**Background**

Small electronics and assembly shops glue parts in short runs. An operator who fills parts by hand, or waits at a machine with one work position, loses much of the shift. We need a benchtop dispensing gantry with two tables and two syringes, so that one table is loaded while the other is worked. We are a specialist maker selling through dealers, who install, demonstrate and service the machine with hand tools. We plan 200 machines a year.

**Goals**

- Each table carries a 10 kg load: a fixture up to 200 mm wide and 180 mm deep.
- At least one needle reaches every point of that area, from 10 to 90 mm above the table.
- The head carries 5 kg.
- Level moves run at 500 mm/s and vertical moves at 200 mm/s.
- Taught points repeat within 0.1 mm.
- The needle spacing can be set by hand from 60 to 145 mm.
- Paths are taught on a hand-held pendant, brought on a USB stick or sent from a computer by nine-pin RS232.
- A dealer can adjust any axis drive or change the control board without dismantling the axes.

**Constraints**

- Bench space: 750 mm wide, 700 mm deep and 760 mm high, with pendant hung up and every axis at full travel, leads and hoses not counted.
- Mass: 65 kg at most, for two people to lift onto a bench.
- Syringes: standard 30 ml barrels, 27 mm outside, with Luer-lock needles, driven by air at up to 6 bar.
- Supply: 230 V mains through an IEC C14 inlet; 350 W.
- Electrical equipment to IEC 60204-1, with an emergency stop. The head must not fall when power is lost.
- Indoor use. Dripped adhesive must not reach any guide below the needles.

---

**What the machine must move**

1. *Loads.* A loaded table with its saddle is about 12 kg. The head, with its vertical drive and 5 kg payload, is about 13 kg; both are estimates to be weighed. I accelerate level moves at 2 m/s²: 24 N for a table and 26 N for the head. A 300 mm move then takes 0.3/0.5 + 0.5/2 = 0.85 s. The vertical slide weighs about 1.9 kg, so with payload it hangs with 68 N.

**Two tables under a standing bridge**

2. *Move the tables, not the bridge.* With fixed tables the whole bridge would travel: about 25 kg, needing 50 N, over the operator's hands. Separate tables need half that force, and one can stand at the front while the other works. One wide table loses because loading would stop the work.

3. *Travel.* Each table moves 300 mm. At the front its rear edge stands 27 mm ahead of the needles. The head moves 400 mm across and 100 mm vertically. The tables are 235 x 200 x 8 mm, with 30 M4 holes for fixtures. With 100 N in the middle, a table sags 100·223³/(48·69,000·4,011) = 0.08 mm, counting only the 94 mm of its depth that the saddle carries.

4. *Frame.* The deck is 12 mm aluminium 6061 on two milled frame sides. A steel deck of that thickness would add about 15 kg and take the machine past 65 kg.

5. *Bridge.* Two 32 x 112 mm columns of 6063 profile carry a 606 mm beam. At 26 N sideways the columns, 319.5 mm high and taken as plain cantilevers, give 13·319.5³/(3·69,000·215,000) = 0.0095 mm. Counting only the beam's 5.5 mm back wall, 91 mm high, the loaded head sags it 128·582³/(48·69,000·345,000) = 0.02 mm. The twist from its weight hanging in front isn't in this sum, and has to be worked out before release. A closed box would resist twist better, but this open section holds the belt, both rail seats and the cable chain inside its covers.

**One belt drive, four times**

6. *Belt or screw.* At 500 mm/s a 5 mm lead screw turns at 6,000 rpm, where a stepper has little torque left. A 20-tooth, 3 mm pitch pulley moves 60 mm a turn and needs 500 rpm. All axes use this drive with 15 mm belts.

7. *Force.* On the 9.55 mm pitch radius, 0.8 N m at speed gives 84 N, against 26 N and the guides' friction. Z has a longer motor: 1.25 N m gives 131 N. At 6,400 microsteps a turn, one step is 0.009 mm.

8. *Tension.* Each strand is set to 33 N. Near the motor almost the whole driving force comes off one strand, so 26 N leaves it tight. More tension would load the motor shaft: 66 N at 22 mm from the flange is already 1.45 N m.

9. *Guides.* Each table runs on two 12 mm rails 100 mm apart with four blocks. A 100 N load on a table corner puts about 25 + 104 + 59 = 188 N on the worst block, small against ratings of several kilonewtons. X has two 12 mm rails, Z one 15 mm rail with two blocks.

**A head that stays up**

10. *Spring.* A spring of 1.8 mm wire with 54 coils has a rate of 79,000·1.8⁴/(8·18.2³·54) = 0.32 N/mm. With 10 N wound in, it pulls 19 N at the top and 51 N at the bottom. The belt then lifts at most 68 − 19 + 14 = 63 N. Without the spring it would lift 82 N.

11. *Brake.* The Z motor has a 2 N m brake that closes without current. It holds 2/0.00955 = 209 N, three times the hanging weight, even if the spring breaks.

**Keeping glue and fingers out**

12. *Tables.* A fixed steel cover runs over each pair of rails. The saddle passes beneath it and rises at both sides to the table. The cover's skirts hang into grooves in the saddle, so drips land on the cover, the table or the top of the base, not on the rails.

13. *Bridge.* The carriage leaves through a 10 mm slot in the top, away from the operator and the needles. A finger fits the slot, so the end buffers lie 80 mm below it, as ISO 13857 asks; an 11 mm slot would need 100 mm. The X belt's pulleys lie only 42 mm below it, and need a guard that isn't in the model yet. The buffers stand on posts on the end plates, since stops beside the rail would meet its seat's shoulder at that depth. The X home sensor's lead passes 7 mm under them. The bridge is also high enough to keep the crossbar below the head's front cover. If it stood 25 mm lower, the crossbar would rise into open notches in that cover, an unguarded pinch point; now a finger has 3 + 25 = 28 mm.

**Setting two needles**

14. *Spacing.* One screw with right- and left-hand threads moves both holders, so their middle stays put; a turn changes the spacing by 4 mm. Separately clamped holders would need measuring twice. The range is 52 to 162 mm. Set screws lock the spindle and each holder.

15. *Syringes.* A ring and a lower seat hold each barrel. It slides in both to level the needles, and is locked from the front. Six bar on the 23 mm bore pushes the cap with 249 N, so I buy twist-lock caps rated at 7 bar.

**Making 200 a year**

- Plates, saddles, holders and drive pieces: 6061, milled from two sides; the tables, saddles, vertical slide and crossbar are anodised. Rail seats in one piece are cut in one set-up.
- Columns and beam: about 130 m a year of the column's 6063 profile and 120 m of the beam's, then milled and drilled.
- Covers, tray and panels: DC01, 1.2 to 2 mm, laser cut and bent, with no tools to pay off.
- Pendant shells: PA12, powder printed; ribs and posts need no mould. The silicone keypad is moulded.
- Pins, spring posts and buffer posts: turned; the idler pins' fits are ground.
- Bought: guides, motors, drivers, belts, pulleys, 24 V supply, valves, regulators, syringes, cable chain and switches.

**Wires and air**

- Table wiring stays in the base. Head leads and air climb the right column, then pass through the chain and a channel in the carriage plate.
- Each syringe has its own regulator, gauge, valve and suck-back ejector.
- The emergency stop closes the Z brake and vents both syringes at once. If it also cut motor power at once, X and the tables would coast, at worst into their buffers. So the control board first ramps their steps down to a halt, in 0.5/2 = 0.25 s, and a relay that drops out 0.5 s late then cuts the power. Only the reset button restores them.

**Assembly and service**

1. Bolt the frame and deck; fit table guides, stops, motors and belts.
2. Fit the front panel, shell and saddles.
3. Stand the dowelled columns and beam; build the X axis.
4. Add the Z axis, spring, guard and covers.
5. Raise the tray with its electrics, fit the rear panel, plug the leads and close the hatch.
6. Fit table covers and tables, then crossbar, syringes and pendant.

The control board and the tables' tension screws lie behind the 400 x 80 mm hatch opening. The X tension screw is reached through the left end plate, with the rear beam cover off to free the clamp screws. The Z screw is reached from below, and its clamp screws from behind the head's base plate.

**Check against the brief**

- Table 10 kg, head 5 kg: missed until motors are found whose shafts bear the load named below. The other sums above hold, and are to be tested.
- Reach: met. At 60 mm spacing the outer needle reaches 230 mm from the middle; the fixture ends at 219 mm. Front to back, a table's middle passes the needles by 127 and 173 mm; 90 mm is needed. Tips work from 4 to 104 mm above the table. Above 2·(236.5 − 200) = 73 mm spacing the right needle can pass over the top of the base beside the right table, where it could strike a hand on a stop button. Software can't know a spacing set by hand, so the emergency stop is on the front panel, which no needle reaches. The ordinary stop and reset buttons stay on top, and the working table passes 3 mm from the one being loaded: a guard for hands is still to be designed.
- Speeds: to be tested loaded; the motor force is enough.
- Repeat within 0.1 mm: to be tested. There are no encoders, so a lost step shows only at homing.
- Spacing: met, 52 to 162 mm for 60 to 145 mm.
- Pendant, USB and RS232: the ports and boards are there; teaching and transfer are to be tested with the software.
- Service: met.
- Size: met, 680 x 598 x 709 mm of 750 x 700 x 760 mm.
- Mass: 55 kg estimated, inside the limit; to be weighed.
- Syringes and air: met, with 7 bar barrels and caps and regulators limited to 6 bar.
- Supply: the 24 V load peaks at 12.9 A, or 310 W, from a 350 W unit. At the usual 88% efficiency that draws 352 W: 350 W is missed at the peak until a unit of 90% brings it to 344 W; mains draw to be tested.
- IEC 60204-1: to be tested.
- Head held without power: the brake holds 209 N against 68 N, but this is missed until the Z shaft bears its load.
- Drips at the table guides: met by the covers; the bridge's top slot still admits dust.

Weak spots:

- With the loaded head at the top, the Z shaft carries about 105 N at rest and 115 N when it speeds up, 22 mm from the flange. When they accelerate a load close to the motor, the X shaft reaches about 90 N at 22 mm and the table shafts 87 N at 18 mm. All are above the 75 N at 20 mm usual for this motor size, so bearing life must be tested. The motors must be of a make, still to be found, that allows 150 N at 22 mm, as a broken spring can bring the Z shaft up to 66 + 82 = 148 N; they may be heavier and dearer. A brake closing at full speed can bring the Z shaft to 66 + 209 = 275 N for a moment, which it must also bear.
- If the supply or the control board fails, X and the tables still coast, at worst into their buffers. A faulty board that goes on stepping can drive them for 0.5 s after an emergency stop, up to 0.5·0.5 = 0.25 m, before the relay cuts the power. Both stay open: the machine needs a stop that doesn't rely on the board, and buffers shown by a sum to take a coasting axis.

Open points:

- The model that follows still has motors with the usual shaft load.
- They hold up its release, as a motor shaft carries the head.
- So do the beam's twist, the guards for the X pulleys and for hands, the stop that doesn't rely on the board, and the sum for the buffers.

design.py (build123d, millimetres) builds the pieces and their assembly, and ends with product, the parts list, where each made piece names the folder of its shop programs. Its other words: bodies: what moves as one, the first standing still; joins: how the copies of a body hold; joints: a tree, each at 0 in the pose drawn; stops: copies that meet at the end of a range; couples: gears, screws, belts and cables; springs: their two ends; cables: drawn only; order: each copy with the way it comes from, and how far; show: about six seconds of the product at work; carries: the load of its use; yearly: how many are made in a year; spec: the ratings, loads, sizes and flows of such a product; drives: what moves each axis; tools: tool points with their payload. Part 1 of 4:

FILE: design.py
"""Benchtop dispensing gantry: two tables (Y1, Y2) under a bridge whose head (X, Z) carries two syringes."""

import math
from contextlib import contextmanager
from typing import NamedTuple

from build123d import *


# ---------------------------------------------------------------- standard sizes
PITCH = {3: 0.5, 4: 0.7, 5: 0.8, 6: 1.0, 8: 1.25}
TAP_DRILL = {3: 2.5, 4: 3.3, 5: 4.2, 6: 5.0, 8: 6.8}
CLEAR = {3: 3.4, 4: 4.5, 5: 5.5, 6: 6.6, 8: 9}
COUNTERBORE = {3: 6.5, 4: 7.8, 5: 9.5}
CAP_HEAD = {3: (5.5, 2.5), 4: (7, 3), 5: (8.5, 4), 6: (10, 5)}  # ISO 4762: diameter, key
CLINCH = {3: (4.2, 6.3, 1.5), 4: (5.4, 7.9, 2)}  # shank, body, height
DOWEL_D, DOWEL_L, DOWEL_PROUD = 5, 12, 4  # ISO 2338
DOWEL_SEAT, DOWEL_SLIP = DOWEL_D - 0.02, DOWEL_D + 0.02  # reamed: pressed into one piece, sliding in the other
SHEET, THIN, THICK = 1.5, 1.2, 2  # base panels; covers; covers that a hand leans on
SEAM = 0.3
SIDES = (-1, 1)


def grid(xs, ys):
    return [(x, y) for x in xs for y in ys]


def pair(half, about=0):
    return (about - half, about + half)


def row(count, pitch, about=0):
    return [about + (k - (count - 1) / 2) * pitch for k in range(count)]


class Guide(NamedTuple):
    """A miniature linear guide of the MGN series."""
    rail_w: float
    rail_h: float
    pitch: float
    web: float  # rail left under a screw's head
    height: float
    block_w: float
    block_h: float
    block_l: float
    screws: list
    thread: float


MGN12H = Guide(12, 8, 25, 3.5, 13, 27, 10, 45.4, grid(pair(10), pair(10)), 3.5)
MGN12C = MGN12H._replace(block_l=34.7, screws=grid(pair(7.5), pair(10)))
MGN15H = Guide(15, 10, 40, 5.5, 16, 32, 12, 58.8, grid(pair(12.5), pair(12.5)), 4)
RAIL_SEAT = 1.5  # depth of the shoulder that a rail lies against
SCREW_LAND = 5  # plate left under a counterbored head

# ---------------------------------------------------------------- base
BASE_W, BASE_D = 620, 565
SHELL_Z, TOP_Z, SHELL_R = 20, 135, 10  # lower edge, top, inside radius of the front edge
SEAM_Y = 490
NOTCH_W, NOTCH_Z, NOTCH_R = 518, 69, 10
FOOT_H, LIP_H = 12, 22
FLOOR_Z = FOOT_H + SHEET
PANEL_W, PANEL_Y, PANEL_TOP = 540, 4, 108
TRAY_Y = PANEL_Y + SHEET
STANDOFF_H = 8
DECK_T, DECK_FRONT, DECK_REAR = 12, 13, 504
DECK_EAR_X, DECK_EAR_Y = 307, 342
DECK_Z = TOP_Z - SHEET - STANDOFF_H
FRAME_X, FRAME_T, FRAME_REAR = 255, 16, 545
FRAME_H = DECK_Z - DECK_T - FLOOR_Z
FRAME_WINDOWS, FRAME_WINDOW_H = [(72, 76), (245, 190), (440, 120)], 56  # middle and length
BAR_YS, BAR_T, BAR_H = (130, 360), 12, 35
BAR_END_SCREWS, BAR_DECK_SCREWS = (-9, -26), (-200, -35, 35, 200)
FRAME_DECK_SCREWS, FRAME_TRAY_SCREWS, FOOT_YS = (30, 145, 260, 375, 490), (130, 360), (60, 520)
SIDE_SCREWS = grid((40, 282, 525), (27,))  # y, z
REAR_SCREWS = grid(row(3, 220), (27,))  # x, z
PANEL_SCREWS = grid(row(3, 163), (23,))
PANEL_FRAME_ZS = (80, 98)
PORT_Z, SWITCH_X, USB_X, DSUB_XS, PORT_SCREWS = 45, -215, 120, (171, 223), pair(12.5)
BUTTON_X, BUTTON_PLATE_W, BUTTON_PLATE_YS = 281, 40, (30, 191)
LEFT_BUTTON = (-277, 44)
GREEN_YS, RED_Y, RESET_Y = (48, 80), 112, 152
STOP_AT = (50, 50)  # x, z: on the front panel, where no needle comes
BUTTON_HOLE, RESET_HOLE, STOP_HOLE = 16.2, 12.2, 22.3
TRAY_VENTS = grid(row(12, 14, -110), (55, 118))
HATCH_AT, HATCH_WINDOW, HATCH_LAP = (44, 78), (400, 80, 6), 14  # service opening in the back
HATCH_SCREWS = grid(pair((HATCH_WINDOW[0] + HATCH_LAP) / 2, HATCH_AT[0]), pair(32, HATCH_AT[1]))  # x, z

# ---------------------------------------------------------------- electrics and air in the base
# Nothing open lies under the belts' slots, and all that is plugged in the machine lies within 120 of the hatch.
SUPPLY_AT, SUPPLY_SCREWS = (-188, 395), grid(pair(25), pair(75))
DRIVERS_AT, DRIVER_SCREWS = grid((-195, -55, 45, 190), (215,)), grid((0,), pair(56))
BOARD_AT, BOARD_SIZE, BOARD_T = (0, 500), (160, 100), 1.6
BOARD_HOLES, BOARD_LIFT = grid(row(3, 75), pair(45)), 10
BOARD_PLUGS = {  # keyed sockets on the control board
    **dict(zip(("Y1", "Y2", "X", "Z"), grid(row(4, 14, -38), (42,)))),
    **dict(zip(("supply", "relay", "valve 1", "valve 2", "brake"), grid(row(5, 12, 38), (42,)))),
    **dict(zip(("Z ready", "Z home", "X home", "Y2 home", "Y1 home", "start 1"), grid((-69,), row(6, -12)))),
    **dict(zip(("emergency", "reset", "stop", "run", "start 2"), grid((69,), row(5, -13)))),
    **dict(zip(("fan", "USB", "PC", "pendant"), grid(row(4, 22), (-42,)))),
}
RELAY_AT, RELAY_SCREWS = (60, 335), grid(pair(22), (0,))
STRIP_AT, STRIP_SCREWS = (-30, 330), grid(pair(48), (0,))
FUSE_AT, MOTOR_PLUGS_AT = (-112, 522), (183, 522)
EARTH_AT, FRONT_EARTH_AT, REAR_EARTH_AT, HATCH_EARTH_AT, SHELL_EARTH_AT = (-222, 530), (-180, 90), (-230, 75), (-65, 85), (BUTTON_X, 180)
FRAME_LUG_AT = (522, 56)  # y, z
INLET_AT, INLET_SCREWS = (-196, 75), grid(pair(18), (0,))
FAN_AT, FAN_SCREWS = (-120, 80), grid(pair(25), pair(25))
AIR_INLET_AT = (-286, 60)
GAUGES_AT, REGULATORS_AT, THROTTLES_AT = (grid(pair(70, y), (80,)) for y in (167, 227, 128))  # y, z: one set for each syringe, on the left side

# ---------------------------------------------------------------- the belt drive that all four axes share
# Its x runs from the idler to the motor, and its z = 0 is the underside of the carriage.
TEETH, TOOTH_PITCH, TOOTH_H = 20, 3, 1.2  # HTD 3M
PULLEY_R, BELT_BACK, BELT_W, BELT_Z = 9.17, 1.2, 15, -13.5
WHEEL_L, FLANGE_D, HUB_L = 18, 24, 6.5
WHEEL_Z = BELT_Z - WHEEL_L / 2
BEARING = (5, 13, 4)  # 695: bore, outside, width
SLIDER_Z, SLIDER_T, SLIDER_W, SLIDER_XS = -23.5, 6, 26, (-34, 9)
SLIDER_SCREWS, SLIDER_SLOT, PIN_SEAT = grid((-24,), pair(5.5)), 6, 8
TENSION_X, TENSION_L = -42, 8
TENSION_SCREWS = grid((TENSION_X,), pair(8))
CHANNEL_Z, CHANNEL_WALL = SLIDER_Z - SLIDER_T, 6
ANCHOR_L, ANCHOR_T, ANCHOR_H, CLAMP_T = 39, 8, 27, 4
ANCHOR_Y = PULLEY_R + BELT_BACK + ANCHOR_T / 2
ANCHOR_SCREWS, CLAMP_SCREWS = pair(9), grid(pair(15), pair(10.5))
MOTOR_W, MOTOR_L, MOTOR_FLANGE, MOTOR_PILOT, SHAFT_D, SHAFT_L = 56.4, 56, 5, 38.1, 8, 30  # NEMA 23
MOTOR_SCREWS = grid(pair(23.57), pair(23.57))
Z_MOTOR_L, BRAKE_D, BRAKE_L = 76, 52, 38
OVERRUN = 2  # from the home sensor's edge to the buffer
BUFFER_D, BUFFER_H, BUFFER_Z = 15, 8, 19
END_STOP_SIZE, END_STOP_WALL, END_STOP_FOOT, END_STOP_SCREW = (16, 12, 25), 6.5, 10, (11, 0)
BRACKET_SIZE, BRACKET_SCREWS = (86, 58, 8), grid(pair(36), pair(12))
SENSOR_SCREWS = grid((0,), pair(9.5))
FLAG_SCREWS, FLAG_REACH, FLAG_DROP = grid((-14, -6), (6,)), 20, 8.5


class Drive(NamedTuple):
    """One axis, laid out in its drive's coordinates."""
    at: Location  # on the piece that carries it
    span: float  # idler to motor
    anchor: float
    travel: tuple  # from buffer to buffer
    guide: Guide
    rails: tuple
    rail_l: float
    carriage: float
    block_gap: float  # carriage's middle to a block's

    @property
    def middle(self):
        return self.carriage + sum(self.travel) / 2

    @property
    def blocks(self):
        return grid(pair(self.block_gap, self.carriage), self.rails)

    @property
    def block_screws(self):
        return [(x + u, y + v) for x, y in self.blocks for u, v in self.guide.screws]

    @property
    def anchor_screws(self):
        return [(self.anchor + x, ANCHOR_Y) for x in ANCHOR_SCREWS]

    @property
    def anchor_dowel(self):
        return [(self.anchor, ANCHOR_Y)]

    @property
    def rail_screws(self):
        return grid([self.middle + x for x in rail_holes(self.guide, self.rail_l)], self.rails)

    @property
    def stops(self):
        """They stand in line with the last rail, and meet the carriage's plate just before its blocks."""
        reach = math.ceil(self.block_gap + self.guide.block_l / 2) + BUFFER_H
        return [Pos(self.carriage + end + side * reach, self.rails[-1], -self.guide.height) * Rot(0, 0, 90 - 90 * side) for end, side in zip(self.travel, SIDES)]


def stop_screws(stops, base, level=0):
    return [base * stop * Pos(*END_STOP_SCREW, level) for stop in stops]


def rail_holes(guide, length):
    return row(int((length - 15) // guide.pitch) + 1, guide.pitch)


def datum(origin, x, z):
    return Location(Plane(origin, x_dir=x, z_dir=z))


RIGHT, LEFT, REAR, FRONT, UP, DOWN = (1, 0, 0), (-1, 0, 0), (0, 1, 0), (0, -1, 0), (0, 0, 1), (0, 0, -1)

# ---------------------------------------------------------------- Y axes
TRACK_XS = pair(119)
TABLE_W, TABLE_D, TABLE_T, TABLE_Y, TABLE_Z = 235, 200, 8, 105, 160
TABLE_GRID, TABLE_SCREWS = grid(row(5, 45), row(6, 38)), grid(pair(111.5), pair(30))
TABLE_DOWELS = grid(pair(110.5), (0,))  # blind, from below
TABLE_SLOT_W, TABLE_SLOT_L = DOWEL_D + 0.04, 2  # the second dowel stands in a slot, and only keeps the table from turning
SADDLE_Z = DECK_Z - RAIL_SEAT + MGN12H.height
SADDLE_D, SADDLE_T, RISER_W = 94, 10, 14
Y_COVER_W, Y_COVER_Y, Y_COVER_H, Y_SKIRT = 168, 11, 23, 15
Y_COVER_REAR = BASE_D - 2
SKIRT_GROOVE, SKIRT_GAP = 12, 2  # the saddle's way under each skirt
Y_COVER_SCREWS = grid(pair(39), (7,))
SUPPORT_SIZE, SUPPORT_SCREWS = (150, 10, 14), grid(pair(68), (0,))
SUPPORT_YS = (Y_COVER_Y + THICK + SUPPORT_SIZE[1] / 2, Y_COVER_REAR - THICK - SUPPORT_SIZE[1] / 2)
Y_WINDOW_W, Y_WINDOW_YS = 134, (23, 481)
Y_STROKE, Y_OUT = 300, 28  # for loading, a table comes out from under the head
Y_IDLER, Y_ANCHOR, Y_SLOT = 70, TABLE_Y + 31, (-14, 21)
Y_AXIS = Drive(datum((0, Y_IDLER, SADDLE_Z - DECK_Z), REAR, UP), 393, Y_ANCHOR - Y_IDLER, (-Y_OUT - OVERRUN, Y_STROKE - Y_OUT + OVERRUN / 2), MGN12H, (50, -50), 406, TABLE_Y - Y_IDLER, 24)
STOP_NOTCH_X, STOP_NOTCH = -22, (26, 24)  # the front stop stands in a notch of the saddle
Y_STOPS = [Pos(STOP_NOTCH[1], -STOP_NOTCH_X - Y_AXIS.rails[-1]) * Y_AXIS.stops[0], Y_AXIS.stops[1]]
Y_FLAG = datum((23, -17, 0), FRONT, UP)  # on the saddle
Y_SENSOR = datum((Y_FLAG.position.X, TABLE_Y - Y_OUT + Y_FLAG.position.Y - FLAG_REACH, -RAIL_SEAT), FRONT, UP)  # on the deck
TOP_SCREW_XS = [x for track in TRACK_XS for x in pair(76, track)]  # under the Y covers
SHELL_SCREWS, REAR_TOP_SCREWS = (grid(TOP_SCREW_XS, (y,)) for y in pair(8, SEAM_Y))
FRONT_SUPPORT_SCREWS, REAR_SUPPORT_SCREWS = ([(track + x, y) for track in TRACK_XS for x, _ in SUPPORT_SCREWS] for y in SUPPORT_YS)
STANDOFFS = SHELL_SCREWS + REAR_TOP_SCREWS + FRONT_SUPPORT_SCREWS + grid(TOP_SCREW_XS, (175, 325))  # the last only prop the shell

# ---------------------------------------------------------------- bridge: measured from the lower front edge of the beam cover
BEAM_Y, BEAM_Z = 350, 445
COLUMN_X, COLUMN_Y, COLUMN_W, COLUMN_D, COLUMN_WALL = 291, 59, 32, 112, 4
COLUMN_H = BEAM_Z - DECK_Z
COLUMN_PORTS, COLUMN_THREAD, COLUMN_PINS = grid(pair(6.5), pair(45)), 18, grid((0,), pair(50))
COLUMN_CELLS, COLUMN_CELL_D = pair(20.5), 37
COLUMN_SCREWS, COLUMN_DOWELS = ([(side * COLUMN_X + x, COLUMN_Y + y) for side in SIDES for x, y in spots] for spots in (COLUMN_PORTS, COLUMN_PINS))
DUCT = (20, 35, 6)  # cable way into the right column
BEAM_L, BEAM_H, END_T = 606, 120, 6
BEAM_D, BEAM_FOOT, BEAM_LIP_T, BEAM_LIP_H = 134, 10, 6, 23
BEAM_SCREWS = grid(pair(216), (18,))
LID_Y, LID_Z = BEAM_D - THIN + THICK, BEAM_H - THIN + THICK  # outer faces of the rear cover
X_PLATE_Y, X_PLATE_T, X_PLATE_ZS, X_PLATE_W, X_PLATE_SHOULDER = 11, 12, (25, 196), 132, 110
NECK_T, NECK_ZS = 8, (115.5, 123.5)
LEAD_WALL, LEAD_WINDOW_ZS = 1.5, (126, 160)
LEAD_GUARD_W, LEAD_GUARD_ZS, LEAD_GUARD_SCREWS, LEAD_GUARD_R, LEAD_GAP = 38, (122, 134), grid(pair(14.5), (128.5,)), 9, 5.7
SLOT_YS = pair(5, X_PLATE_Y + NECK_T / 2)  # the carriage's way out through the top; the buffers lie 80 under it
HEAD_X = -10
X_STROKE, X_IDLER, X_BELT_Z = 400, -241, 66
X_AXIS = Drive(datum((X_IDLER, X_PLATE_Y + X_PLATE_T, X_BELT_Z), RIGHT, FRONT), 486, HEAD_X - X_IDLER, pair(X_STROKE / 2 + OVERRUN, -HEAD_X), MGN12H, (29, -27), 540, HEAD_X - X_IDLER, 43)
WEB_FRONT = X_PLATE_Y + X_PLATE_T + MGN12H.height - RAIL_SEAT
WEB_FLOOR = X_PLATE_Y + X_PLATE_T - CHANNEL_Z
WEB_BACK, WEB_TOP, CHANNEL_ZS = WEB_FLOOR + CHANNEL_WALL, 101, pair(20, X_BELT_Z)
WEB_CELL_W, WEB_CELL_TOP = 13, 34
END_SCREWS = [(30, 5.5), (120, 5.5), (49, 94)]  # y, z
END_FRONT_SCREWS, END_TOP_SCREWS = grid((16,), (40, 105)), (32, 115)
X_FLAG = datum((-31, X_PLATE_Y + X_PLATE_T - 1, X_PLATE_ZS[0]), LEFT, UP)
X_SENSOR = datum((X_FLAG.position.X - FLAG_REACH - X_STROKE / 2, X_FLAG.position.Y, BEAM_FOOT), LEFT, UP)
X_SENSOR_WAY = (-274, 16)  # under the left buffer
X_BUFFER_AT, BUFFER_POST_D = (17, 32), 12  # y, z on the end plates
BUFFER_POST_L = BEAM_L / 2 - X_STROKE / 2 - OVERRUN - X_PLATE_W / 2 - BUFFER_H
CHAIN_Y, CHAIN_W, CHAIN_H, CHAIN_R, CHAIN_PITCH = 88, 27, 15, 35, 20
CHAIN_FIXED_X, CHAIN_ARM_X, CHAIN_LINKS = -35, -45, 6
CHAIN_SCREWS = grid((8,), pair(10))
CHAIN_TOP = BEAM_FOOT + CHAIN_H + 2 * CHAIN_R
ARM_W, ARM_Z, ARM_SCREWS, ARM_BAR_YS, TIE_Y = 19, 103, grid(pair(4.5), (93.5,)), (46, 60), 38
VALVES_AT, VALVE_SCREWS = grid((55, 155), (115,)), [(11, -7.5), (25, 7.5)]  # on the beam's foot, next to the chain

# ---------------------------------------------------------------- head: as the bridge, with x = 0 in the head's middle
HEAD_W = 112
Z_COVER_YS, Z_COVER_ZS = (-117, -7), (-15, 264)  # the crossbar stays 28 below it
HOOD_REAR, HOOD_Z = 72, 123
CHEEK_T, CHEEK_X = 12, 50
CHEEK_FRONT_ZS, CHEEK_REAR_ZS = (24, 100, 180), (133, 187)
CHEEK_FRONT_DOWELS, CHEEK_REAR_DOWELS = (62, 140), (160,)
Z_COVER_SCREWS, HOOD_SCREWS = [(-35, 35), (-22, 165)], grid((2,), (147, 173))  # y, z
SLIDE_Y, SLIDE_T, SLIDE_NECK = -84, 8, 70
SLIDE_ZS, SLIDE_W, SLIDE_SHOULDER = (-135, 184), 106, 86
RIB_W, RIB_H, RIB_TOP = 6, 16, 158
Z_TRAVEL = (-72, 31)  # 100 of it are worked; the lower buffer stops the needles 3 over the tables
Z_AXIS = Drive(datum((-26, SLIDE_Y, 41), UP, FRONT), 189, 114, Z_TRAVEL, MGN15H, (-38,), 226, 83, 30)
Z_STOPS = [Z_AXIS.at.inverse() * datum((47.5, SLIDE_Y + MGN15H.height, SLIDE_SHOULDER + Z_TRAVEL[0] - BUFFER_H), DOWN, FRONT), Z_AXIS.stops[1]]
Z_BASE_FRONT = SLIDE_Y + MGN15H.height - RAIL_SEAT
Z_BASE_FLOOR = SLIDE_Y - CHANNEL_Z
Z_BASE_BACK, Z_BASE_ZS, Z_LAND_X = Z_BASE_FLOOR + CHANNEL_WALL, (-31, 260), -8
Z_FLAG = datum((42, SLIDE_Y, SLIDE_ZS[1]), UP, FRONT)
Z_SENSOR = datum((Z_FLAG.position.X, Z_BASE_FRONT, SLIDE_ZS[1] + FLAG_REACH + Z_TRAVEL[1] - OVERRUN), UP, FRONT)
TUBE_WAYS = grid((19, 29), (253,))
GUARD_Z, GUARD_SCREWS = -14, grid(pair(46), (-24,))
TUBE_Y, TUBE_OUT_Z = -104, 5  # the air tubes leave by the Z cover's sides
SPRING_X, SPRING_Y, SPRING_ZS, SPRING_D, SPRING_WIRE = 5, -104, (68, 246), 20, 1.8
SPRING_FREE, SPRING_COILS, SPRING_TENSION = 126, 54, 10  # length inside the hooks, coils, newtons wound in
POST_D, POST_NECK, POST_M = 10, 6, 6
SPRING_L = SPRING_ZS[1] - SPRING_ZS[0] - POST_D  # between the posts; each hook reaches on round its post's neck

# ---------------------------------------------------------------- crossbar and holders: x right, y up from the pitch screw, z forward from the bar's face
CROSSBAR_L, CROSSBAR_T, CROSSBAR_YS, CROSSBAR_Z = 236, 8, (-36, 26), -100
CROSSBAR_SCREWS = grid(pair(21), (17,)) + grid(pair(12.5), (-29,))
HEAD_RAIL_Y, NEEDLE_PITCH, PITCH_RANGE, PITCH_LEAD = -29.5, 82, (52, 162), 2
HEAD_RAIL_L, HEAD_RAIL_STOPS = 218, grid(pair(113), (HEAD_RAIL_Y,))  # a screw's head at each end keeps the blocks on
SCREW_Z, SCREW_D, JOURNAL_D = 12, 8, 6
JOURNAL_GROOVE = (5, 4)  # the set screw's burr stays clear of the bore
PILLOW_X, PILLOW_T, PILLOW_EAR, PILLOW_SCREWS = 113, 10, 5, grid((0,), pair(15.5))
NUT_D, NUT_FLANGE, NUT_SCREWS = 10.2, 3.5, pair(8)  # T8 flange nut
HOLDER_W, HOLDER_YS, HOLDER_Z, HOLDER_T, LUG_T = 36, (-64, 4), 24, 6.5, 10
HEEL_YS, HEEL_Z = (-58, -50), -6  # behind the holder, under the crossbar
HOLDER_LOCK, LOCK_L = (0, -2.5), 20  # x, z: it rises through the heel against the crossbar's lower edge
BARREL_Z, BARREL_D, BARREL_BORE, BARREL_L = 46, 27, 23, 112
RING_Y, RING_T, RING_W, RING_FRONT, RING_SCREWS = -1, 10, 38, 19, (-5, 3)
SEAT_Y, SEAT_W, SEAT_T, SEAT_STEM, SEAT_FRONT, SEAT_SCREWS = -66, 25, 11, 5, 11, grid((0,), (-47, -34))
NOSE_D, NEEDLE_L, EAR_R, EAR_T = 10, 25, 22, 2.5
CONE_Z, PLUG_L, PISTON_H, LEAD_IN, SEAT_RISE = 8, 9, 6, 1.2, 4

# ---------------------------------------------------------------- pendant: y up from its lower end, z forward from its back
PENDANT_AT, PENDANT_LEAN = (286, 308, 135.5), 11
PENDANT_L, PENDANT_HEAD_W, PENDANT_GRIP_W, PENDANT_WAIST = 220, 112, 84, (125, 135)
PENDANT_T, PENDANT_WALL = 28, 2.5
SCREEN_Y, SCREEN_SIZE, SCREEN_BEVEL, DISPLAY_SIZE = 174, (82, 58), (5, 1.3), (90, 66, 4)
DISPLAY_POSTS, DISPLAY_PAD, DISPLAY_GAP = grid(pair(38), pair(27, SCREEN_Y)), (6, 3), 2  # a foam pad on each post is squeezed by a third
DISPLAY_POST_Z = PENDANT_T - PENDANT_WALL - DISPLAY_SIZE[2] - DISPLAY_GAP
KEYS_Y, KEY_W, KEYPAD_SIZE = 74, 12.5, (67, 113)
KEY_ROWS = 7
KEYS = grid(row(4, 16), row(KEY_ROWS, 15.5))
DISPLAY_PLUG, CORD_PLUG = (0, 48), (8, 26)
CORD_AT, CORD_HOLE = (27, 158), 11.2  # passes the cord's plug
KEY_BOARD_SIZE, KEY_BOARD_Z, KEY_BOARD_HOLES = (66, 127), 20.9, grid(pair(16), pair(60))
KEY_BOARD_POSTS = grid(pair(31), (-23, 23))
CASE_SCREWS = grid(pair(49.5), (146, 210)) + [(0, 6)]
EYE_Y, EYE_D, PEG_D = 225, 5.5, 5
KEYHOLE_Y, KEYHOLE_D, KEYHOLE_RECESS = 218.5, 10.5, (14, 211, 11)  # width, lower end, depth
REST_Z, REST_SCREWS = 128, grid((0,), (144, 160))  # up the column
CRADLE_YS, CRADLE_LIP, CRADLE_PLAY = (28, 106), 14, 0.5  # along the pendant
PENDANT_PLUG = datum((0, 646, 8), FRONT, LEFT)

DECK = Pos(0, 0, DECK_Z)
BRIDGE = Pos(0, BEAM_Y, BEAM_Z)
HEAD = BRIDGE * Pos(HEAD_X, 0, 0)
BAR_ON_SLIDE = datum((0, SLIDE_Y - SLIDE_T - CROSSBAR_T, CROSSBAR_Z), RIGHT, FRONT)
CROSSBAR = HEAD * BAR_ON_SLIDE
PENDANT = Pos(PENDANT_AT) * Rot(90 - PENDANT_LEAN, 0, 0)
RIGHT_COLUMN = Pos(COLUMN_X, BEAM_Y + COLUMN_Y, DECK_Z)
EYE = (RIGHT_COLUMN.inverse() * PENDANT * Pos(0, EYE_Y + EYE_D / 2, 0)).position
PEG_AT = (EYE.X, round(EYE.Z - PEG_D / 2, 2))

# ---------------------------------------------------------------- features
BELOW, ABOVE = (Align.CENTER, Align.CENTER, Align.MAX), (Align.CENTER, Align.CENTER, Align.MIN)
CUT = Mode.SUBTRACT


def on(way, level, spots, base=Location()):
    """Places on the face that looks along way; level is its coordinate, spots are the other two."""
    k = [abs(v) for v in way].index(1)
    return [base * datum((*spot[:k], level, *spot[k:]), REAR if k == 0 else RIGHT, way) for spot in spots]


def around(centres, spots):
    return [(x + u, y + v) for x, y in centres for u, v in spots]


def block(xs, ys, zs, mode=Mode.ADD):
    with Locations((sum(xs) / 2, sum(ys) / 2, sum(zs) / 2)):
        Box(*(abs(b - a) for a, b in (xs, ys, zs)), mode=mode)


def disc(d, zs, spots=((0, 0),), mode=Mode.ADD):
    with Locations(*[(x, y, sum(zs) / 2) for x, y in spots]):
        Cylinder(d / 2, abs(zs[1] - zs[0]), mode=mode)


def pad(size, zs, spots=((0, 0),), mode=Mode.ADD, base=Location()):
    """Rounded rectangles (length, width, corner radius) between two heights."""
    with BuildSketch(Plane(base).offset(zs[0])) as sketch:
        with Locations(*spots):
            RectangleRounded(*size)
    extrude(sketch.sketch, zs[1] - zs[0], mode=mode)


def hexagon(across, zs, mode=Mode.ADD):
    with BuildSketch(Plane.XY.offset(zs[0])) as sketch:
        RegularPolygon(across / 2, 6, major_radius=False)
    extrude(sketch.sketch, zs[1] - zs[0], mode=mode)


def outline(points, plane=Plane.XY):
    """A polygon; a point's third number rounds its corner."""
    if sum(a[0] * b[1] - a[1] * b[0] for a, b in zip(points, points[1:] + points[:1])) < 0:
        points = points[::-1]
    with BuildSketch(plane) as sketch:
        Polygon(*[p[:2] for p in points], align=None)
        for x, y, radius in (p for p in points if len(p) > 2):
            fillet(sketch.vertices().sort_by_distance((x, y, 0))[0], radius)
    return sketch.sketch


def mirrored(half):
    return half + [(-p[0], *p[1:]) for p in reversed(half)]


def turned(points, mode=Mode.ADD):
    """Revolves a section of (radius, z) about z."""
    revolve(outline(points, Plane.XZ), Axis.Z, mode=mode)


def bent(points, t, plane, radius=None):
    """The section of a bent sheet: points run along one face, with the metal on their left."""
    radius, line = radius or t, [Vector(p) for p in points]
    normals = [Vector(0, 0, 1).cross(b - a).normalized() for a, b in zip(line, line[1:])]
    near, far = [], []
    for p, a, b in zip(line, normals[:1] + normals, normals + normals[-1:]):
        q, turn = p + (a + b) * (t / (1 + a.dot(b))), a.cross(b).Z
        near.append((p.X, p.Y, radius + t * (turn > 0)) if turn else (p.X, p.Y))
        far.append((q.X, q.Y, radius + t * (turn < 0)) if turn else (q.X, q.Y))
    return outline(near + far[::-1], plane)


def drill(places, d, depth):
    with Locations(*places):
        Cylinder(d / 2, depth, align=BELOW, mode=CUT)


def tap(places, m, depth):
    """Blind threads; the tap drill goes three pitches further."""
    drill(places, TAP_DRILL[m], depth + 3 * PITCH[m])
    drill(places, m, depth)


def counterbore(places, m, through, land=SCREW_LAND):
    drill(places, CLEAR[m], through)
    drill(places, COUNTERBORE[m], through - land)


def countersink(places, m, through):
    drill(places, CLEAR[m], through)
    with Locations(*places):
        Cone(m / 2, 1.12 * m, 0.62 * m, align=BELOW, mode=CUT)


def lead_in(places, d):
    with Locations(*places):
        Cone(d / 2, d / 2 + LEAD_IN, LEAD_IN, align=BELOW, mode=CUT)


def slots(places, d, depth, travel=SLIDER_SLOT):
    """Along each place's x."""
    with BuildSketch(*(Plane(place) for place in places)) as sketch:
        SlotCenterToCenter(travel, d)
    extrude(sketch.sketch, -depth, mode=CUT)


def dowel_seats(places):
    drill(places, DOWEL_SEAT, DOWEL_L - DOWEL_PROUD + 2)


def boss(places, d, height):
    with Locations(*places):
        Cylinder(d / 2, height, align=ABOVE)


def rail_seats(drive, stops, base):
    """Each rail and each end stop lies against one wall of its seat."""
    zs, middles = (-drive.guide.height, 0), [(stop * Pos(4, 0)).position for stop in stops]
    pad((drive.rail_l + 8, drive.guide.rail_w + 1, 3.5), zs, [(drive.middle, y + 0.5) for y in drive.rails], CUT, base)
    pad((2 * END_STOP_SIZE[0], END_STOP_SIZE[1] + 1, 3.5), zs, [(middle.X, middle.Y + 0.5) for middle in middles], CUT, base)


def carriage_holes(drive, base, t):
    counterbore(on(UP, t, drive.block_screws, base), 3, t)
    counterbore(on(UP, t, drive.anchor_screws, base), 4, t)
    drill(on(UP, t, drive.anchor_dowel, base), DOWEL_SLIP, t)


def button_holes(level, x, t):
    drill(on(UP, level, grid((x,), (*GREEN_YS, RED_Y))), BUTTON_HOLE, t)
    drill(on(UP, level, [(x, RESET_Y)]), RESET_HOLE, t)


# ---------------------------------------------------------------- base pieces
def make_shell():
    """Front and top in one sheet; z = 0 is the top."""
    with BuildPart() as shell:
        extrude(bent([(SEAM_Y, 0), (0, 0), (0, SHELL_Z - TOP_Z)], SHEET, Plane.YZ, SHELL_R), BASE_W / 2, both=True)
        notch = mirrored([(NOTCH_W / 2, -TOP_Z), (NOTCH_W / 2, NOTCH_Z - TOP_Z, NOTCH_R)])
        extrude(outline(notch, Plane.XZ), -SHEET, mode=CUT)
        pad((Y_WINDOW_W, Y_WINDOW_YS[1] - Y_WINDOW_YS[0], 5), (-SHEET, 0), grid(TRACK_XS, (sum(Y_WINDOW_YS) / 2,)), CUT)
        pad((COLUMN_W + 2, COLUMN_D + 2, 2), (-SHEET, 0), grid(pair(COLUMN_X), (BEAM_Y + COLUMN_Y,)), CUT)
        drill(on(UP, 0, SHELL_SCREWS + FRONT_SUPPORT_SCREWS), CLEAR[4], SHEET)
        drill(on(UP, 0, [LEFT_BUTTON]), BUTTON_HOLE, SHEET)
        drill(on(UP, 0, [SHELL_EARTH_AT]), 4, SHEET)
        button_holes(0, BUTTON_X, SHEET)
    return shell.part


def make_shell_side():
    low, high, rear = SHELL_Z - TOP_Z, -SHEET, BASE_D - SHEET
    with BuildPart() as side:
        extrude(outline([(SHEET, low), (rear, low), (rear, high, 2), (SHEET, high, SHELL_R)], Plane.YZ), SHEET / 2, both=True)
        drill(on(RIGHT, SHEET / 2, SIDE_SCREWS, Pos(0, 0, -TOP_Z)), 5.2, SHEET)
    return side.part


def make_left_shell_side():
    """The right side, with holes for the air controls."""
    with BuildPart() as side:
        add(make_shell_side())
        for spots, d in ((GAUGES_AT, 40.5), (REGULATORS_AT, 28.5), (THROTTLES_AT, 12.3)):
            drill(on(RIGHT, SHEET / 2, spots, Pos(0, 0, -TOP_Z)), d, SHEET)
    return side.part


def make_rear_panel():
    """Closes the back and the top behind the seam; y = 0 is its back."""
    with BuildPart() as panel:
        extrude(bent([(0, SHELL_Z), (0, TOP_Z), (SEAM_Y + 1 - BASE_D, TOP_Z)], SHEET, Plane.YZ), BASE_W / 2, both=True)
        drill(on(UP, TOP_Z, REAR_TOP_SCREWS, Pos(0, -BASE_D)), CLEAR[4], SHEET)
        drill(on(UP, TOP_Z, REAR_SUPPORT_SCREWS, Pos(0, -BASE_D)), CLINCH[4][0], SHEET)
        drill(on(REAR, 0, REAR_SCREWS), CLEAR[4], SHEET)
        drill(on(REAR, 0, around([INLET_AT], INLET_SCREWS) + HATCH_SCREWS), CLINCH[3][0], SHEET)
        for spot, d in ((AIR_INLET_AT, 14.3), (REAR_EARTH_AT, 4)):
            drill(on(REAR, 0, [spot]), d, SHEET)
        with BuildSketch(Plane.XZ):
            with Locations(INLET_AT):
                RectangleRounded(27.5, 32, 2)  # IEC 60320 C14 inlet
            with Locations(HATCH_AT):
                RectangleRounded(*HATCH_WINDOW)
        extrude(amount=SHEET, mode=CUT)
    return panel.part


def make_hatch():
    """Covers the board, the plugs, the fuse and the Y belts' tension screws; y = 0 lies on the rear panel."""
    with BuildPart() as hatch:
        with BuildSketch(Plane.XZ):
            with Locations(HATCH_AT):
                RectangleRounded(HATCH_WINDOW[0] + 2 * HATCH_LAP, HATCH_WINDOW[1] + 10, 3)
            for z in row(8, 7):  # fan grille
                with Locations((FAN_AT[0], FAN_AT[1] + z)):
                    SlotOverall(round(2 * math.sqrt(29 ** 2 - z ** 2)), 4, mode=CUT)
        extrude(amount=-SHEET)
        drill(on(FRONT, 0, around([FAN_AT], FAN_SCREWS)), CLEAR[4], SHEET)
        drill(on(FRONT, 0, HATCH_SCREWS), CLEAR[3], SHEET)
        drill(on(FRONT, 0, [HATCH_EARTH_AT]), 4, SHEET)
    return hatch.part


def dsub_outline(width, height, plane=Plane.XY):
    """The D of IEC 60807, with flanks of 10 degrees."""
    r, flank = 2.5, math.radians(10)
    wide = width / 2 - r + r / math.tan(math.pi / 4 - flank / 2)
    return outline(mirrored([(wide - height * math.tan(flank), -height / 2, r), (wide, height / 2, r)]), plane)


def make_front_panel():
    with BuildPart() as panel:
        with BuildSketch(Plane.XZ):
            with Locations((0, (FOOT_H + PANEL_TOP) / 2)):
                RectangleRounded(PANEL_W, PANEL_TOP - FOOT_H, 2)
            with Locations((SWITCH_X, PORT_Z)):
                Rectangle(13, 19.2, mode=CUT)
            with Locations((USB_X, PORT_Z)):
                RectangleRounded(15, 7.6, 1, mode=CUT)  # USB A
        extrude(amount=-SHEET)
        for port in on(FRONT, 0, grid(DSUB_XS, (PORT_Z,))):
            extrude(dsub_outline(20.5, 11.4, Plane(port)), -SHEET, mode=CUT)  # D-sub, shell size E
            drill(on(UP, 0, grid(PORT_SCREWS, (0,)), port), 3.2, SHEET)
        drill(on(FRONT, 0, PANEL_SCREWS + [(USB_X + x, PORT_Z) for x in PORT_SCREWS]), CLEAR[3], SHEET)
        drill(on(FRONT, 0, grid(pair(FRAME_X), PANEL_FRAME_ZS)), CLEAR[4], SHEET)
        drill(on(FRONT, 0, [FRONT_EARTH_AT]), 4, SHEET)
        drill(on(FRONT, 0, [STOP_AT]), STOP_HOLE, SHEET)
    return panel.part


TRAY_NUTS = around(DRIVERS_AT, DRIVER_SCREWS) + around([RELAY_AT, FUSE_AT], RELAY_SCREWS) + around([STRIP_AT, MOTOR_PLUGS_AT], STRIP_SCREWS)


def make_tray():
    half, rear, corner = BASE_W / 2 - SHEET, BASE_D - SHEET, 2 * SHEET + 2
    lips = Pos(0, 0, -FOOT_H)
    with BuildPart() as tray:
        extrude(bent([(-half, LIP_H), (-half, 0), (half, 0), (half, LIP_H)], SHEET, Plane.XZ.offset(corner - rear)), rear - TRAY_Y - 2 * corner)
        extrude(bent([(TRAY_Y, LIP_H), (TRAY_Y, 0), (rear, 0), (rear, LIP_H)], SHEET, Plane.YZ), half - corner, both=True)
        drill(on(LEFT, -half, SIDE_SCREWS, lips) + on(RIGHT, half, SIDE_SCREWS, lips) + on(REAR, rear, REAR_SCREWS, lips), CLINCH[4][0], SHEET)
        drill(on(FRONT, TRAY_Y, PANEL_SCREWS, lips) + on(DOWN, 0, TRAY_NUTS + around([BOARD_AT], BOARD_HOLES)), CLINCH[3][0], SHEET)
        drill(on(DOWN, 0, around([SUPPLY_AT], SUPPLY_SCREWS) + grid(pair(FRAME_X), FRAME_TRAY_SCREWS)), CLEAR[4], SHEET)
        drill(on(DOWN, 0, grid(pair(FRAME_X), FOOT_YS)), CLEAR[8], SHEET)
        drill(on(DOWN, 0, [EARTH_AT]), 4, SHEET)
        with BuildSketch():
            with Locations(*TRAY_VENTS):
                SlotOverall(55, 4, rotation=90)
        extrude(amount=SHEET, mode=CUT)
    return tray.part


def make_button_plate():
    with BuildPart() as plate:
        pad((BUTTON_PLATE_W, BUTTON_PLATE_YS[1] - BUTTON_PLATE_YS[0], 2), (0, THIN), [(0, sum(BUTTON_PLATE_YS) / 2)])
        button_holes(THIN, 0, THIN)
    return plate.part


def make_frame_side():
    notch_y, notch_z = TRAY_Y + 10, LIP_H + 5  # room for the tray's lip
    with BuildPart() as side:
        with BuildSketch(Plane.YZ):
            add(outline([(notch_y, 0), (FRAME_REAR, 0), (FRAME_REAR, FRAME_H), (TRAY_Y, FRAME_H), (TRAY_Y, notch_z), (notch_y, notch_z, 8)]))
            for y, length in FRAME_WINDOWS:
                with Locations((y, FRAME_H / 2)):
                    RectangleRounded(length, FRAME_WINDOW_H, 12, mode=CUT)
        extrude(amount=FRAME_T / 2, both=True)
        drill(on(RIGHT, FRAME_T / 2, grid(BAR_YS, [FRAME_H + z for z in BAR_END_SCREWS])), CLEAR[6], FRAME_T)
        drill(on(RIGHT, FRAME_T / 2, [FRAME_LUG_AT], Pos(0, 0, -FLOOR_Z)), 4, FRAME_T)
        tap(on(UP, FRAME_H, grid((0,), FRAME_DECK_SCREWS)), 6, 15)
        tap(on(DOWN, 0, grid((0,), FOOT_YS)), 8, 14)
        drill(on(DOWN, 0, [(0, FOOT_YS[0])]), TAP_DRILL[8], FRAME_H / 2)  # through, into the front window
        tap(on(DOWN, 0, grid((0,), FRAME_TRAY_SCREWS)), 4, 9)
        tap(on(FRONT, TRAY_Y, [(0, z - FLOOR_Z) for z in PANEL_FRAME_ZS]), 4, 9)
    return side.part


def make_frame_bar():
    """Ties the frame sides under the deck, notched for the belt anchors; z = 0 is its top."""
    half = FRAME_X - FRAME_T / 2
    with BuildPart() as bar:
        with BuildSketch(Plane.XZ):
            Rectangle(2 * half, BAR_H, align=(Align.CENTER, Align.MAX))
            with Locations(*grid(TRACK_XS, (0,))):
                RectangleRounded(54, 18, 8, mode=CUT)
        extrude(amount=BAR_T / 2, both=True)
        tap(on(UP, 0, grid(BAR_DECK_SCREWS, (0,))), 6, 15)
        tap(on(LEFT, -half, grid((0,), BAR_END_SCREWS)) + on(RIGHT, half, grid((0,), BAR_END_SCREWS)), 6, 12)
    return bar.part


DECK_SCREWS = grid(pair(FRAME_X), FRAME_DECK_SCREWS) + grid(BAR_DECK_SCREWS, BAR_YS)
Y_BRACKET = Pos(Y_AXIS.span, 0, SLIDER_Z) * Rot(0, 0, 90)
Y_TENSION = Pos(Y_AXIS.span + BRACKET_SIZE[1] / 2 + TENSION_L + TENSION_X, 0) * Rot(0, 0, 180)  # draws the motor toward the hatch
X_MOTOR, Z_MOTOR = (Pos(drive.span, 0, CHANNEL_Z - CHANNEL_WALL) for drive in (X_AXIS, Z_AXIS))


def make_deck():
    """Carries both Y axes and the columns; z = 0 is its top."""
    edge = FRAME_X + FRAME_T / 2
    with BuildPart() as deck:
        extrude(outline(mirrored([(edge, DECK_FRONT, 4), (edge, DECK_EAR_Y, 12), (DECK_EAR_X, DECK_EAR_Y, 4), (DECK_EAR_X, DECK_REAR, 4)])), -DECK_T)
        for track in TRACK_XS:
            base, sensor = Pos(track, 0) * Y_AXIS.at, Pos(track, 0) * Y_SENSOR
            pad((Y_AXIS.span + 34, Y_SLOT[1] - Y_SLOT[0], 12), (SLIDER_Z, 0), [(Y_AXIS.span / 2, sum(Y_SLOT) / 2)], CUT, base)
            rail_seats(Y_AXIS, Y_STOPS, base)
            pad((10, 28, 3.5), (0, RAIL_SEAT), mode=CUT, base=sensor)
            drill(on(DOWN, SLIDER_Z, Y_AXIS.rail_screws, base) + on(DOWN, SLIDER_Z, TENSION_SCREWS, base * Y_TENSION) + on(UP, 0, SENSOR_SCREWS, sensor), 3, DECK_T)
            drill(on(DOWN, SLIDER_Z, SLIDER_SCREWS, base), CLEAR[4], DECK_T)
            drill(on(DOWN, 0, BRACKET_SCREWS, base * Y_BRACKET) + stop_screws(Y_STOPS, base), 5, DECK_T)
            drill([sensor], CLEAR[5], DECK_T)
        pad(DUCT, (-DECK_T, 0), [(COLUMN_X, BEAM_Y + COLUMN_Y + y) for y in COLUMN_CELLS], CUT)
        drill(on(UP, 0, DECK_SCREWS + around([(0, BEAM_Y)], COLUMN_SCREWS)), CLEAR[6], DECK_T)
        drill(on(UP, 0, COLUMN_DOWELS, Pos(0, BEAM_Y)), DOWEL_SLIP, DECK_T)
        drill(on(UP, 0, STANDOFFS), 4, DECK_T)
    return deck.part


def make_control_board():
    with BuildPart() as board:
        Box(*BOARD_SIZE, BOARD_T, align=ABOVE)
        drill(on(UP, BOARD_T, BOARD_HOLES), 3.2, BOARD_T)
    return board.part


# ---------------------------------------------------------------- drive pieces
def make_motor_bracket():
    length, width, t = BRACKET_SIZE
    with BuildPart() as bracket:
        pad((length, width, 4), (-t, 0))
        disc(MOTOR_PILOT + 0.1, (-t, 0), mode=CUT)  # NEMA 23 pilot
        drill(on(UP, 0, MOTOR_SCREWS), 4, t)
        slots([place * Rot(0, 0, 90) for place in on(UP, 0, BRACKET_SCREWS)], CLEAR[5], t)
        drill(on(FRONT, -width / 2, [(0, -SLIDER_T / 2)]), 3, width / 2)
    return bracket.part


def make_belt_anchor():
    """z = 0 is the face that the belt's back lies on."""
    with BuildPart() as anchor:
        Box(ANCHOR_L, ANCHOR_H, ANCHOR_T, align=BELOW)
        drill(on(UP, 0, CLAMP_SCREWS), 3, ANCHOR_T)
        tap(on(REAR, ANCHOR_H / 2, grid(ANCHOR_SCREWS, (-ANCHOR_T / 2,))), 4, 9)
        dowel_seats(on(REAR, ANCHOR_H / 2, [(0, -ANCHOR_T / 2)]))
    return anchor.part


CLAMP_GROOVES, CLAMP_GROOVE = row(ANCHOR_L // TOOTH_PITCH, TOOTH_PITCH), (2, TOOTH_H + 0.1)


def make_belt_clamp():
    """Its grooves take the teeth of both ends of the belt; z = 0 is the grooved face."""
    width, depth = CLAMP_GROOVE
    with BuildPart() as clamp:
        Box(ANCHOR_L, ANCHOR_H - 0.6, CLAMP_T, align=ABOVE)
        with Locations(*grid(CLAMP_GROOVES, (0,))):
            Box(width, ANCHOR_H, depth, align=ABOVE, mode=CUT)
        drill(on(UP, CLAMP_T, CLAMP_SCREWS), CLEAR[3], CLAMP_T)
    return clamp.part


def make_idler_slider():
    with BuildPart() as slider:
        pad((SLIDER_XS[1] - SLIDER_XS[0], SLIDER_W, 2), (-SLIDER_T, 0), [(sum(SLIDER_XS) / 2, 0)])
        drill(on(UP, 0, SLIDER_SCREWS), 4, SLIDER_T)
        disc(PIN_SEAT, (-SLIDER_T, 0), mode=CUT)  # H7, for the pin
        tap(on(LEFT, SLIDER_XS[0], [(0, -SLIDER_T / 2)]), 3, 12)
    return slider.part


def make_tension_block():
    with BuildPart() as lug:
        Box(TENSION_L, SLIDER_W, SLIDER_T, align=BELOW)
        drill(on(UP, 0, TENSION_SCREWS, Pos(-TENSION_X, 0)), CLEAR[3], SLIDER_T)
        drill(on(LEFT, -TENSION_L / 2, [(0, -SLIDER_T / 2)]), CLEAR[3], TENSION_L)
    return lug.part


PIN_SPIGOT, PIN_FLANGE, PIN_COLLAR, PIN_SHANK, PIN_GROOVE, PIN_END = PIN_SEAT + 0.025, 10, 7, BEARING[0] - 0.01, (4, 0.75), 2.5
COLLAR_T = WHEEL_Z - SLIDER_Z


def make_idler_pin():
    """Ground, and pressed into the slider; z = 0 is the shoulder under the bearings."""
    spigot, shank, low, top = PIN_SPIGOT / 2, PIN_SHANK / 2, 0.2 - COLLAR_T - SLIDER_T, WHEEL_L + PIN_END
    with BuildPart() as pin:
        turned([(0, low), (spigot - 0.3, low), (spigot, low + 0.6), (spigot, -COLLAR_T), (PIN_FLANGE / 2, -COLLAR_T), (PIN_FLANGE / 2, -COLLAR_T / 2),
                (PIN_COLLAR / 2, -COLLAR_T / 2), (PIN_COLLAR / 2, 0), (shank, 0), (shank, top - 0.4), (shank - 0.4, top), (0, top)])
        root, end = PIN_GROOVE[0] / 2, WHEEL_L + PIN_GROOVE[1]
        turned([(root, WHEEL_L), (shank, WHEEL_L), (shank, end), (root, end)], CUT)  # DIN 6799 groove
    return pin.part


SPACER_BORE, SPACER_L = 5.2, WHEEL_L - 2 * BEARING[2]


def make_idler_spacer():
    with BuildPart() as spacer:
        disc(PIN_COLLAR, (0, SPACER_L))
        disc(SPACER_BORE, (0, SPACER_L), mode=CUT)
    return spacer.part


def make_end_stop():
    """The buffer stands on its face x = 0."""
    length, width, height = END_STOP_SIZE
    with BuildPart() as stop:
        block((0, length), pair(width / 2), (0, END_STOP_FOOT))
        block((0, END_STOP_WALL), pair(width / 2), (0, height))
        drill(on(UP, END_STOP_FOOT, [END_STOP_SCREW]), CLEAR[5], END_STOP_FOOT)
        drill(on(LEFT, 0, [(0, BUFFER_Z)]), 4, END_STOP_WALL)
    return stop.part


def make_buffer_post():
    """Holds an X buffer off its end plate, which z = 0 lies on."""
    with BuildPart() as post:
        disc(BUFFER_POST_D, (0, BUFFER_POST_L))
        tap(on(DOWN, 0, [(0, 0)]), 4, 11)
        tap(on(UP, BUFFER_POST_L, [(0, 0)]), 4, 7)
    return post.part


def make_home_flag():
    """Hangs under its carriage; the blade reaches ahead along x."""
    foot_l, foot_w = 20, 10
    with BuildPart() as flag:
        extrude(bent([(foot_w, 0), (-THIN / 2, 0), (-THIN / 2, -FLAG_DROP)], THIN, Plane.YZ, THIN / 2), -foot_l)
        block((0, FLAG_REACH), pair(THIN / 2), (-FLAG_DROP, -3))
        drill(on(UP, 0, FLAG_SCREWS), CLEAR[3], THIN)
    return flag.part


# ---------------------------------------------------------------- Y pieces
def make_saddle():
    rise = TABLE_Z - SADDLE_Z
    with BuildPart() as saddle:
        Box(TABLE_W, SADDLE_D, rise, align=ABOVE)
        block(pair(TABLE_W / 2 - RISER_W), pair(SADDLE_D), (SADDLE_T, rise), CUT)
        for x in pair((Y_COVER_W - THICK) / 2):
            block(pair(SKIRT_GROOVE / 2, x), pair(SADDLE_D), (TOP_Z + Y_COVER_H - Y_SKIRT - SKIRT_GAP - SADDLE_Z, rise), CUT)
        pad((STOP_NOTCH[0], 2 * STOP_NOTCH[1], 5.5), (0, rise), [(STOP_NOTCH_X, -SADDLE_D / 2)], CUT)
        carriage_holes(Y_AXIS, Pos(0, -TABLE_Y, DECK_Z - SADDLE_Z) * Y_AXIS.at, SADDLE_T)
        drill(on(DOWN, 0, FLAG_SCREWS, Y_FLAG), 3, SADDLE_T)
        tap(on(UP, rise, TABLE_SCREWS), 4, 11)
        dowel_seats(on(UP, rise, TABLE_DOWELS))
    return saddle.part


TABLE_LAND = 3.5


def make_table():
    with BuildPart() as table:
        pad((TABLE_W, TABLE_D, 1), (0, TABLE_T))
        drill(on(UP, TABLE_T, TABLE_GRID), 4, TABLE_T)
        counterbore(on(UP, TABLE_T, TABLE_SCREWS), 4, TABLE_T, TABLE_LAND)
        drill(on(DOWN, 0, TABLE_DOWELS[:1]), DOWEL_SLIP, DOWEL_PROUD + 1.5)
        slots(on(DOWN, 0, TABLE_DOWELS[1:]), TABLE_SLOT_W, DOWEL_PROUD + 1.5, TABLE_SLOT_L)
    return table.part


def make_cover_support():
    width, depth, height = SUPPORT_SIZE
    with BuildPart() as support:
        Box(width, depth, height, align=ABOVE)
        counterbore(on(UP, height, SUPPORT_SCREWS), 4, height)
        drill(on(FRONT, -depth / 2, Y_COVER_SCREWS), 3, depth)
    return support.part

def make_y_cover():
    """z = 0 is the top of the base; the saddle passes under the skirts."""
    half, top, low, corner = Y_COVER_W / 2, Y_COVER_H, 0.5, 1.5 * THICK + SEAM
    with BuildPart() as cover:
        extrude(bent([(half, top - Y_SKIRT), (half, top), (-half, top), (-half, top - Y_SKIRT)], THICK, Plane.XZ.offset(corner - Y_COVER_REAR), THICK / 2), Y_COVER_REAR - Y_COVER_Y - 2 * corner)
        extrude(bent([(Y_COVER_REAR, low), (Y_COVER_REAR, top), (Y_COVER_Y, top), (Y_COVER_Y, low)], THICK, Plane.YZ, THICK / 2), half - corner, both=True)
        for y in (Y_COVER_Y, Y_COVER_REAR - THICK):
            block(pair(half), (y, y + THICK), (low, top - corner))
        drill(on(FRONT, Y_COVER_Y, Y_COVER_SCREWS) + on(REAR, Y_COVER_REAR, Y_COVER_SCREWS), CLEAR[3], THICK)
    return cover.part


# ---------------------------------------------------------------- bridge pieces
def column_section():
    with BuildSketch() as section:
        RectangleRounded(COLUMN_W, COLUMN_D, 2)
        with Locations(*grid((0,), COLUMN_CELLS)):
            RectangleRounded(COLUMN_W - 2 * COLUMN_WALL, COLUMN_CELL_D, 3, mode=CUT)
        with Locations(*grid(pair(COLUMN_W / 2), (0,))):
            Circle(1.5, mode=CUT)
        with Locations(*COLUMN_PORTS):
            Circle(TAP_DRILL[6] / 2, mode=CUT)
    return section.sketch


def make_left_column():
    with BuildPart() as column:
        extrude(column_section(), COLUMN_H)
        drill(on(DOWN, 0, COLUMN_PORTS) + on(UP, COLUMN_H, COLUMN_PORTS), 6, COLUMN_THREAD)
        dowel_seats(on(DOWN, 0, COLUMN_PINS) + on(UP, COLUMN_H, COLUMN_PINS))
    return column.part


def make_right_column():
    """The left column, drilled for the pendant's peg and rest."""
    with BuildPart() as column:
        add(make_left_column())
        tap(on(FRONT, -COLUMN_D / 2, REST_SCREWS), 4, 9)
        tap(on(FRONT, -COLUMN_D / 2, [PEG_AT]), 4, 8)
    return column.part


def beam_section():
    """Foot with a lip for each cover, and a hollow web with the belt's channel between its two rail lands."""
    front, rear, low, high = THIN, BEAM_D - THIN, *CHANNEL_ZS
    corners = [(front, 0), (rear, 0), (rear, BEAM_LIP_H), (rear - BEAM_LIP_T + 1, BEAM_LIP_H), (rear - BEAM_LIP_T + 1, BEAM_FOOT), (WEB_BACK, BEAM_FOOT),
               (WEB_BACK, WEB_TOP), (WEB_FRONT, WEB_TOP), (WEB_FRONT, high), (WEB_FLOOR, high), (WEB_FLOOR, low), (WEB_FRONT, low),
               (WEB_FRONT, BEAM_FOOT), (front + BEAM_LIP_T, BEAM_FOOT), (front + BEAM_LIP_T, BEAM_LIP_H), (front, BEAM_LIP_H)]
    with BuildSketch(Plane.YZ) as section:
        add(outline([(*p, 0.5) for p in corners]))
        with Locations(((WEB_FRONT + WEB_BACK) / 2, (BEAM_FOOT + WEB_CELL_TOP) / 2)):
            RectangleRounded(WEB_CELL_W, WEB_CELL_TOP - BEAM_FOOT, 2, mode=CUT)
    return section.sketch


X_SEATS = [(X_BELT_Z + y - MGN12H.rail_w / 2, top) for y, top in zip(X_AXIS.rails, (WEB_TOP, CHANNEL_ZS[0]))]
PULLEY_WAY = FLANGE_D + 2


def make_beam():
    with BuildPart() as beam:
        extrude(beam_section(), BEAM_L / 2, both=True)
        for seat in X_SEATS:
            block(pair(BEAM_L), (WEB_FRONT, WEB_FRONT + RAIL_SEAT), seat, CUT)
        tap(on(UP, -MGN12H.height, X_AXIS.rail_screws, X_AXIS.at), 3, 8)
        slots(on(UP, CHANNEL_Z, SLIDER_SCREWS, X_AXIS.at), CLEAR[4], CHANNEL_WALL)
        drill(on(UP, CHANNEL_Z, TENSION_SCREWS, X_AXIS.at), 3, CHANNEL_WALL)
        tap(on(DOWN, 0, MOTOR_SCREWS, X_AXIS.at * X_MOTOR), 4, 8.5)
        drill([X_AXIS.at * X_MOTOR * Rot(180, 0, 0)], MOTOR_PILOT + 0.1, CHANNEL_WALL)  # NEMA 23 pilot
        drill(on(FRONT, WEB_FRONT, [X_SENSOR_WAY]), CLEAR[5], WEB_BACK - WEB_FRONT)
        drill(on(FRONT, THIN, BEAM_SCREWS) + on(REAR, BEAM_D - THIN, BEAM_SCREWS), 3, BEAM_LIP_T)
        drill(on(DOWN, 0, COLUMN_SCREWS), CLEAR[6], BEAM_FOOT)
        drill(on(DOWN, 0, COLUMN_DOWELS), DOWEL_SLIP, DOWEL_PROUD + 1.5)
        drill(on(UP, 0, SENSOR_SCREWS, X_SENSOR) + on(DOWN, 0, around([(CHAIN_FIXED_X, CHAIN_Y)], CHAIN_SCREWS) + around(VALVES_AT, VALVE_SCREWS)), 3, BEAM_FOOT)
        pad((DUCT[0] - 2, *DUCT[1:]), (0, BEAM_FOOT), [(COLUMN_X - 1, COLUMN_Y + COLUMN_CELLS[1])], CUT)
        tap(on(LEFT, -BEAM_L / 2, END_SCREWS) + on(RIGHT, BEAM_L / 2, END_SCREWS), 4, 12)
    return beam.part


def end_plate(side):
    front, rear, top = THIN, BEAM_D - THIN, BEAM_H - THIN
    with BuildPart() as plate:
        extrude(outline([(front, 0), (rear, 0), (rear, top, 2), (front, top, 2)], Plane.YZ), END_T / 2, both=True)
        countersink(on((side, 0, 0), side * END_T / 2, END_SCREWS + [X_BUFFER_AT]), 4, END_T)
        drill(on(RIGHT, END_T / 2, END_FRONT_SCREWS), 3, END_T)
        tap(on(UP, top, grid((0,), END_TOP_SCREWS)), 3, 7)
        if side < 0:  # for the tension screw's key
            drill(on(RIGHT, END_T / 2, [(WEB_FLOOR - SLIDER_T / 2, X_BELT_Z)]), CLEAR[4], END_T)
    return plate.part


def make_left_end_plate():
    return end_plate(-1)


def make_right_end_plate():
    return end_plate(1)


def make_beam_cover():
    half, corner, wing = BEAM_L / 2 + END_T + THIN, 2 * THIN + SEAM, 22
    with BuildPart() as cover:
        extrude(bent([(-half, wing), (-half, 0), (half, 0), (half, wing)], THIN, Plane.XY), BEAM_H - corner)
        extrude(bent([(SLOT_YS[0], BEAM_H), (0, BEAM_H), (0, 0)], THIN, Plane.YZ), half - corner, both=True)
        drill(on(FRONT, 0, BEAM_SCREWS) + on(LEFT, -half, END_FRONT_SCREWS) + on(RIGHT, half, END_FRONT_SCREWS), CLEAR[3], THIN)
    return cover.part


BEAM_TOP_SCREWS = grid(pair((BEAM_L + END_T) / 2), END_TOP_SCREWS)


def make_beam_rear_cover():
    with BuildPart() as cover:
        extrude(bent([(LID_Y, 0), (LID_Y, LID_Z), (SLOT_YS[1], LID_Z)], THICK, Plane.YZ), BEAM_L / 2 + END_T + THIN, both=True)
        drill(on(REAR, LID_Y, BEAM_SCREWS) + on(UP, LID_Z, BEAM_TOP_SCREWS), CLEAR[3], THICK)
    return cover.part
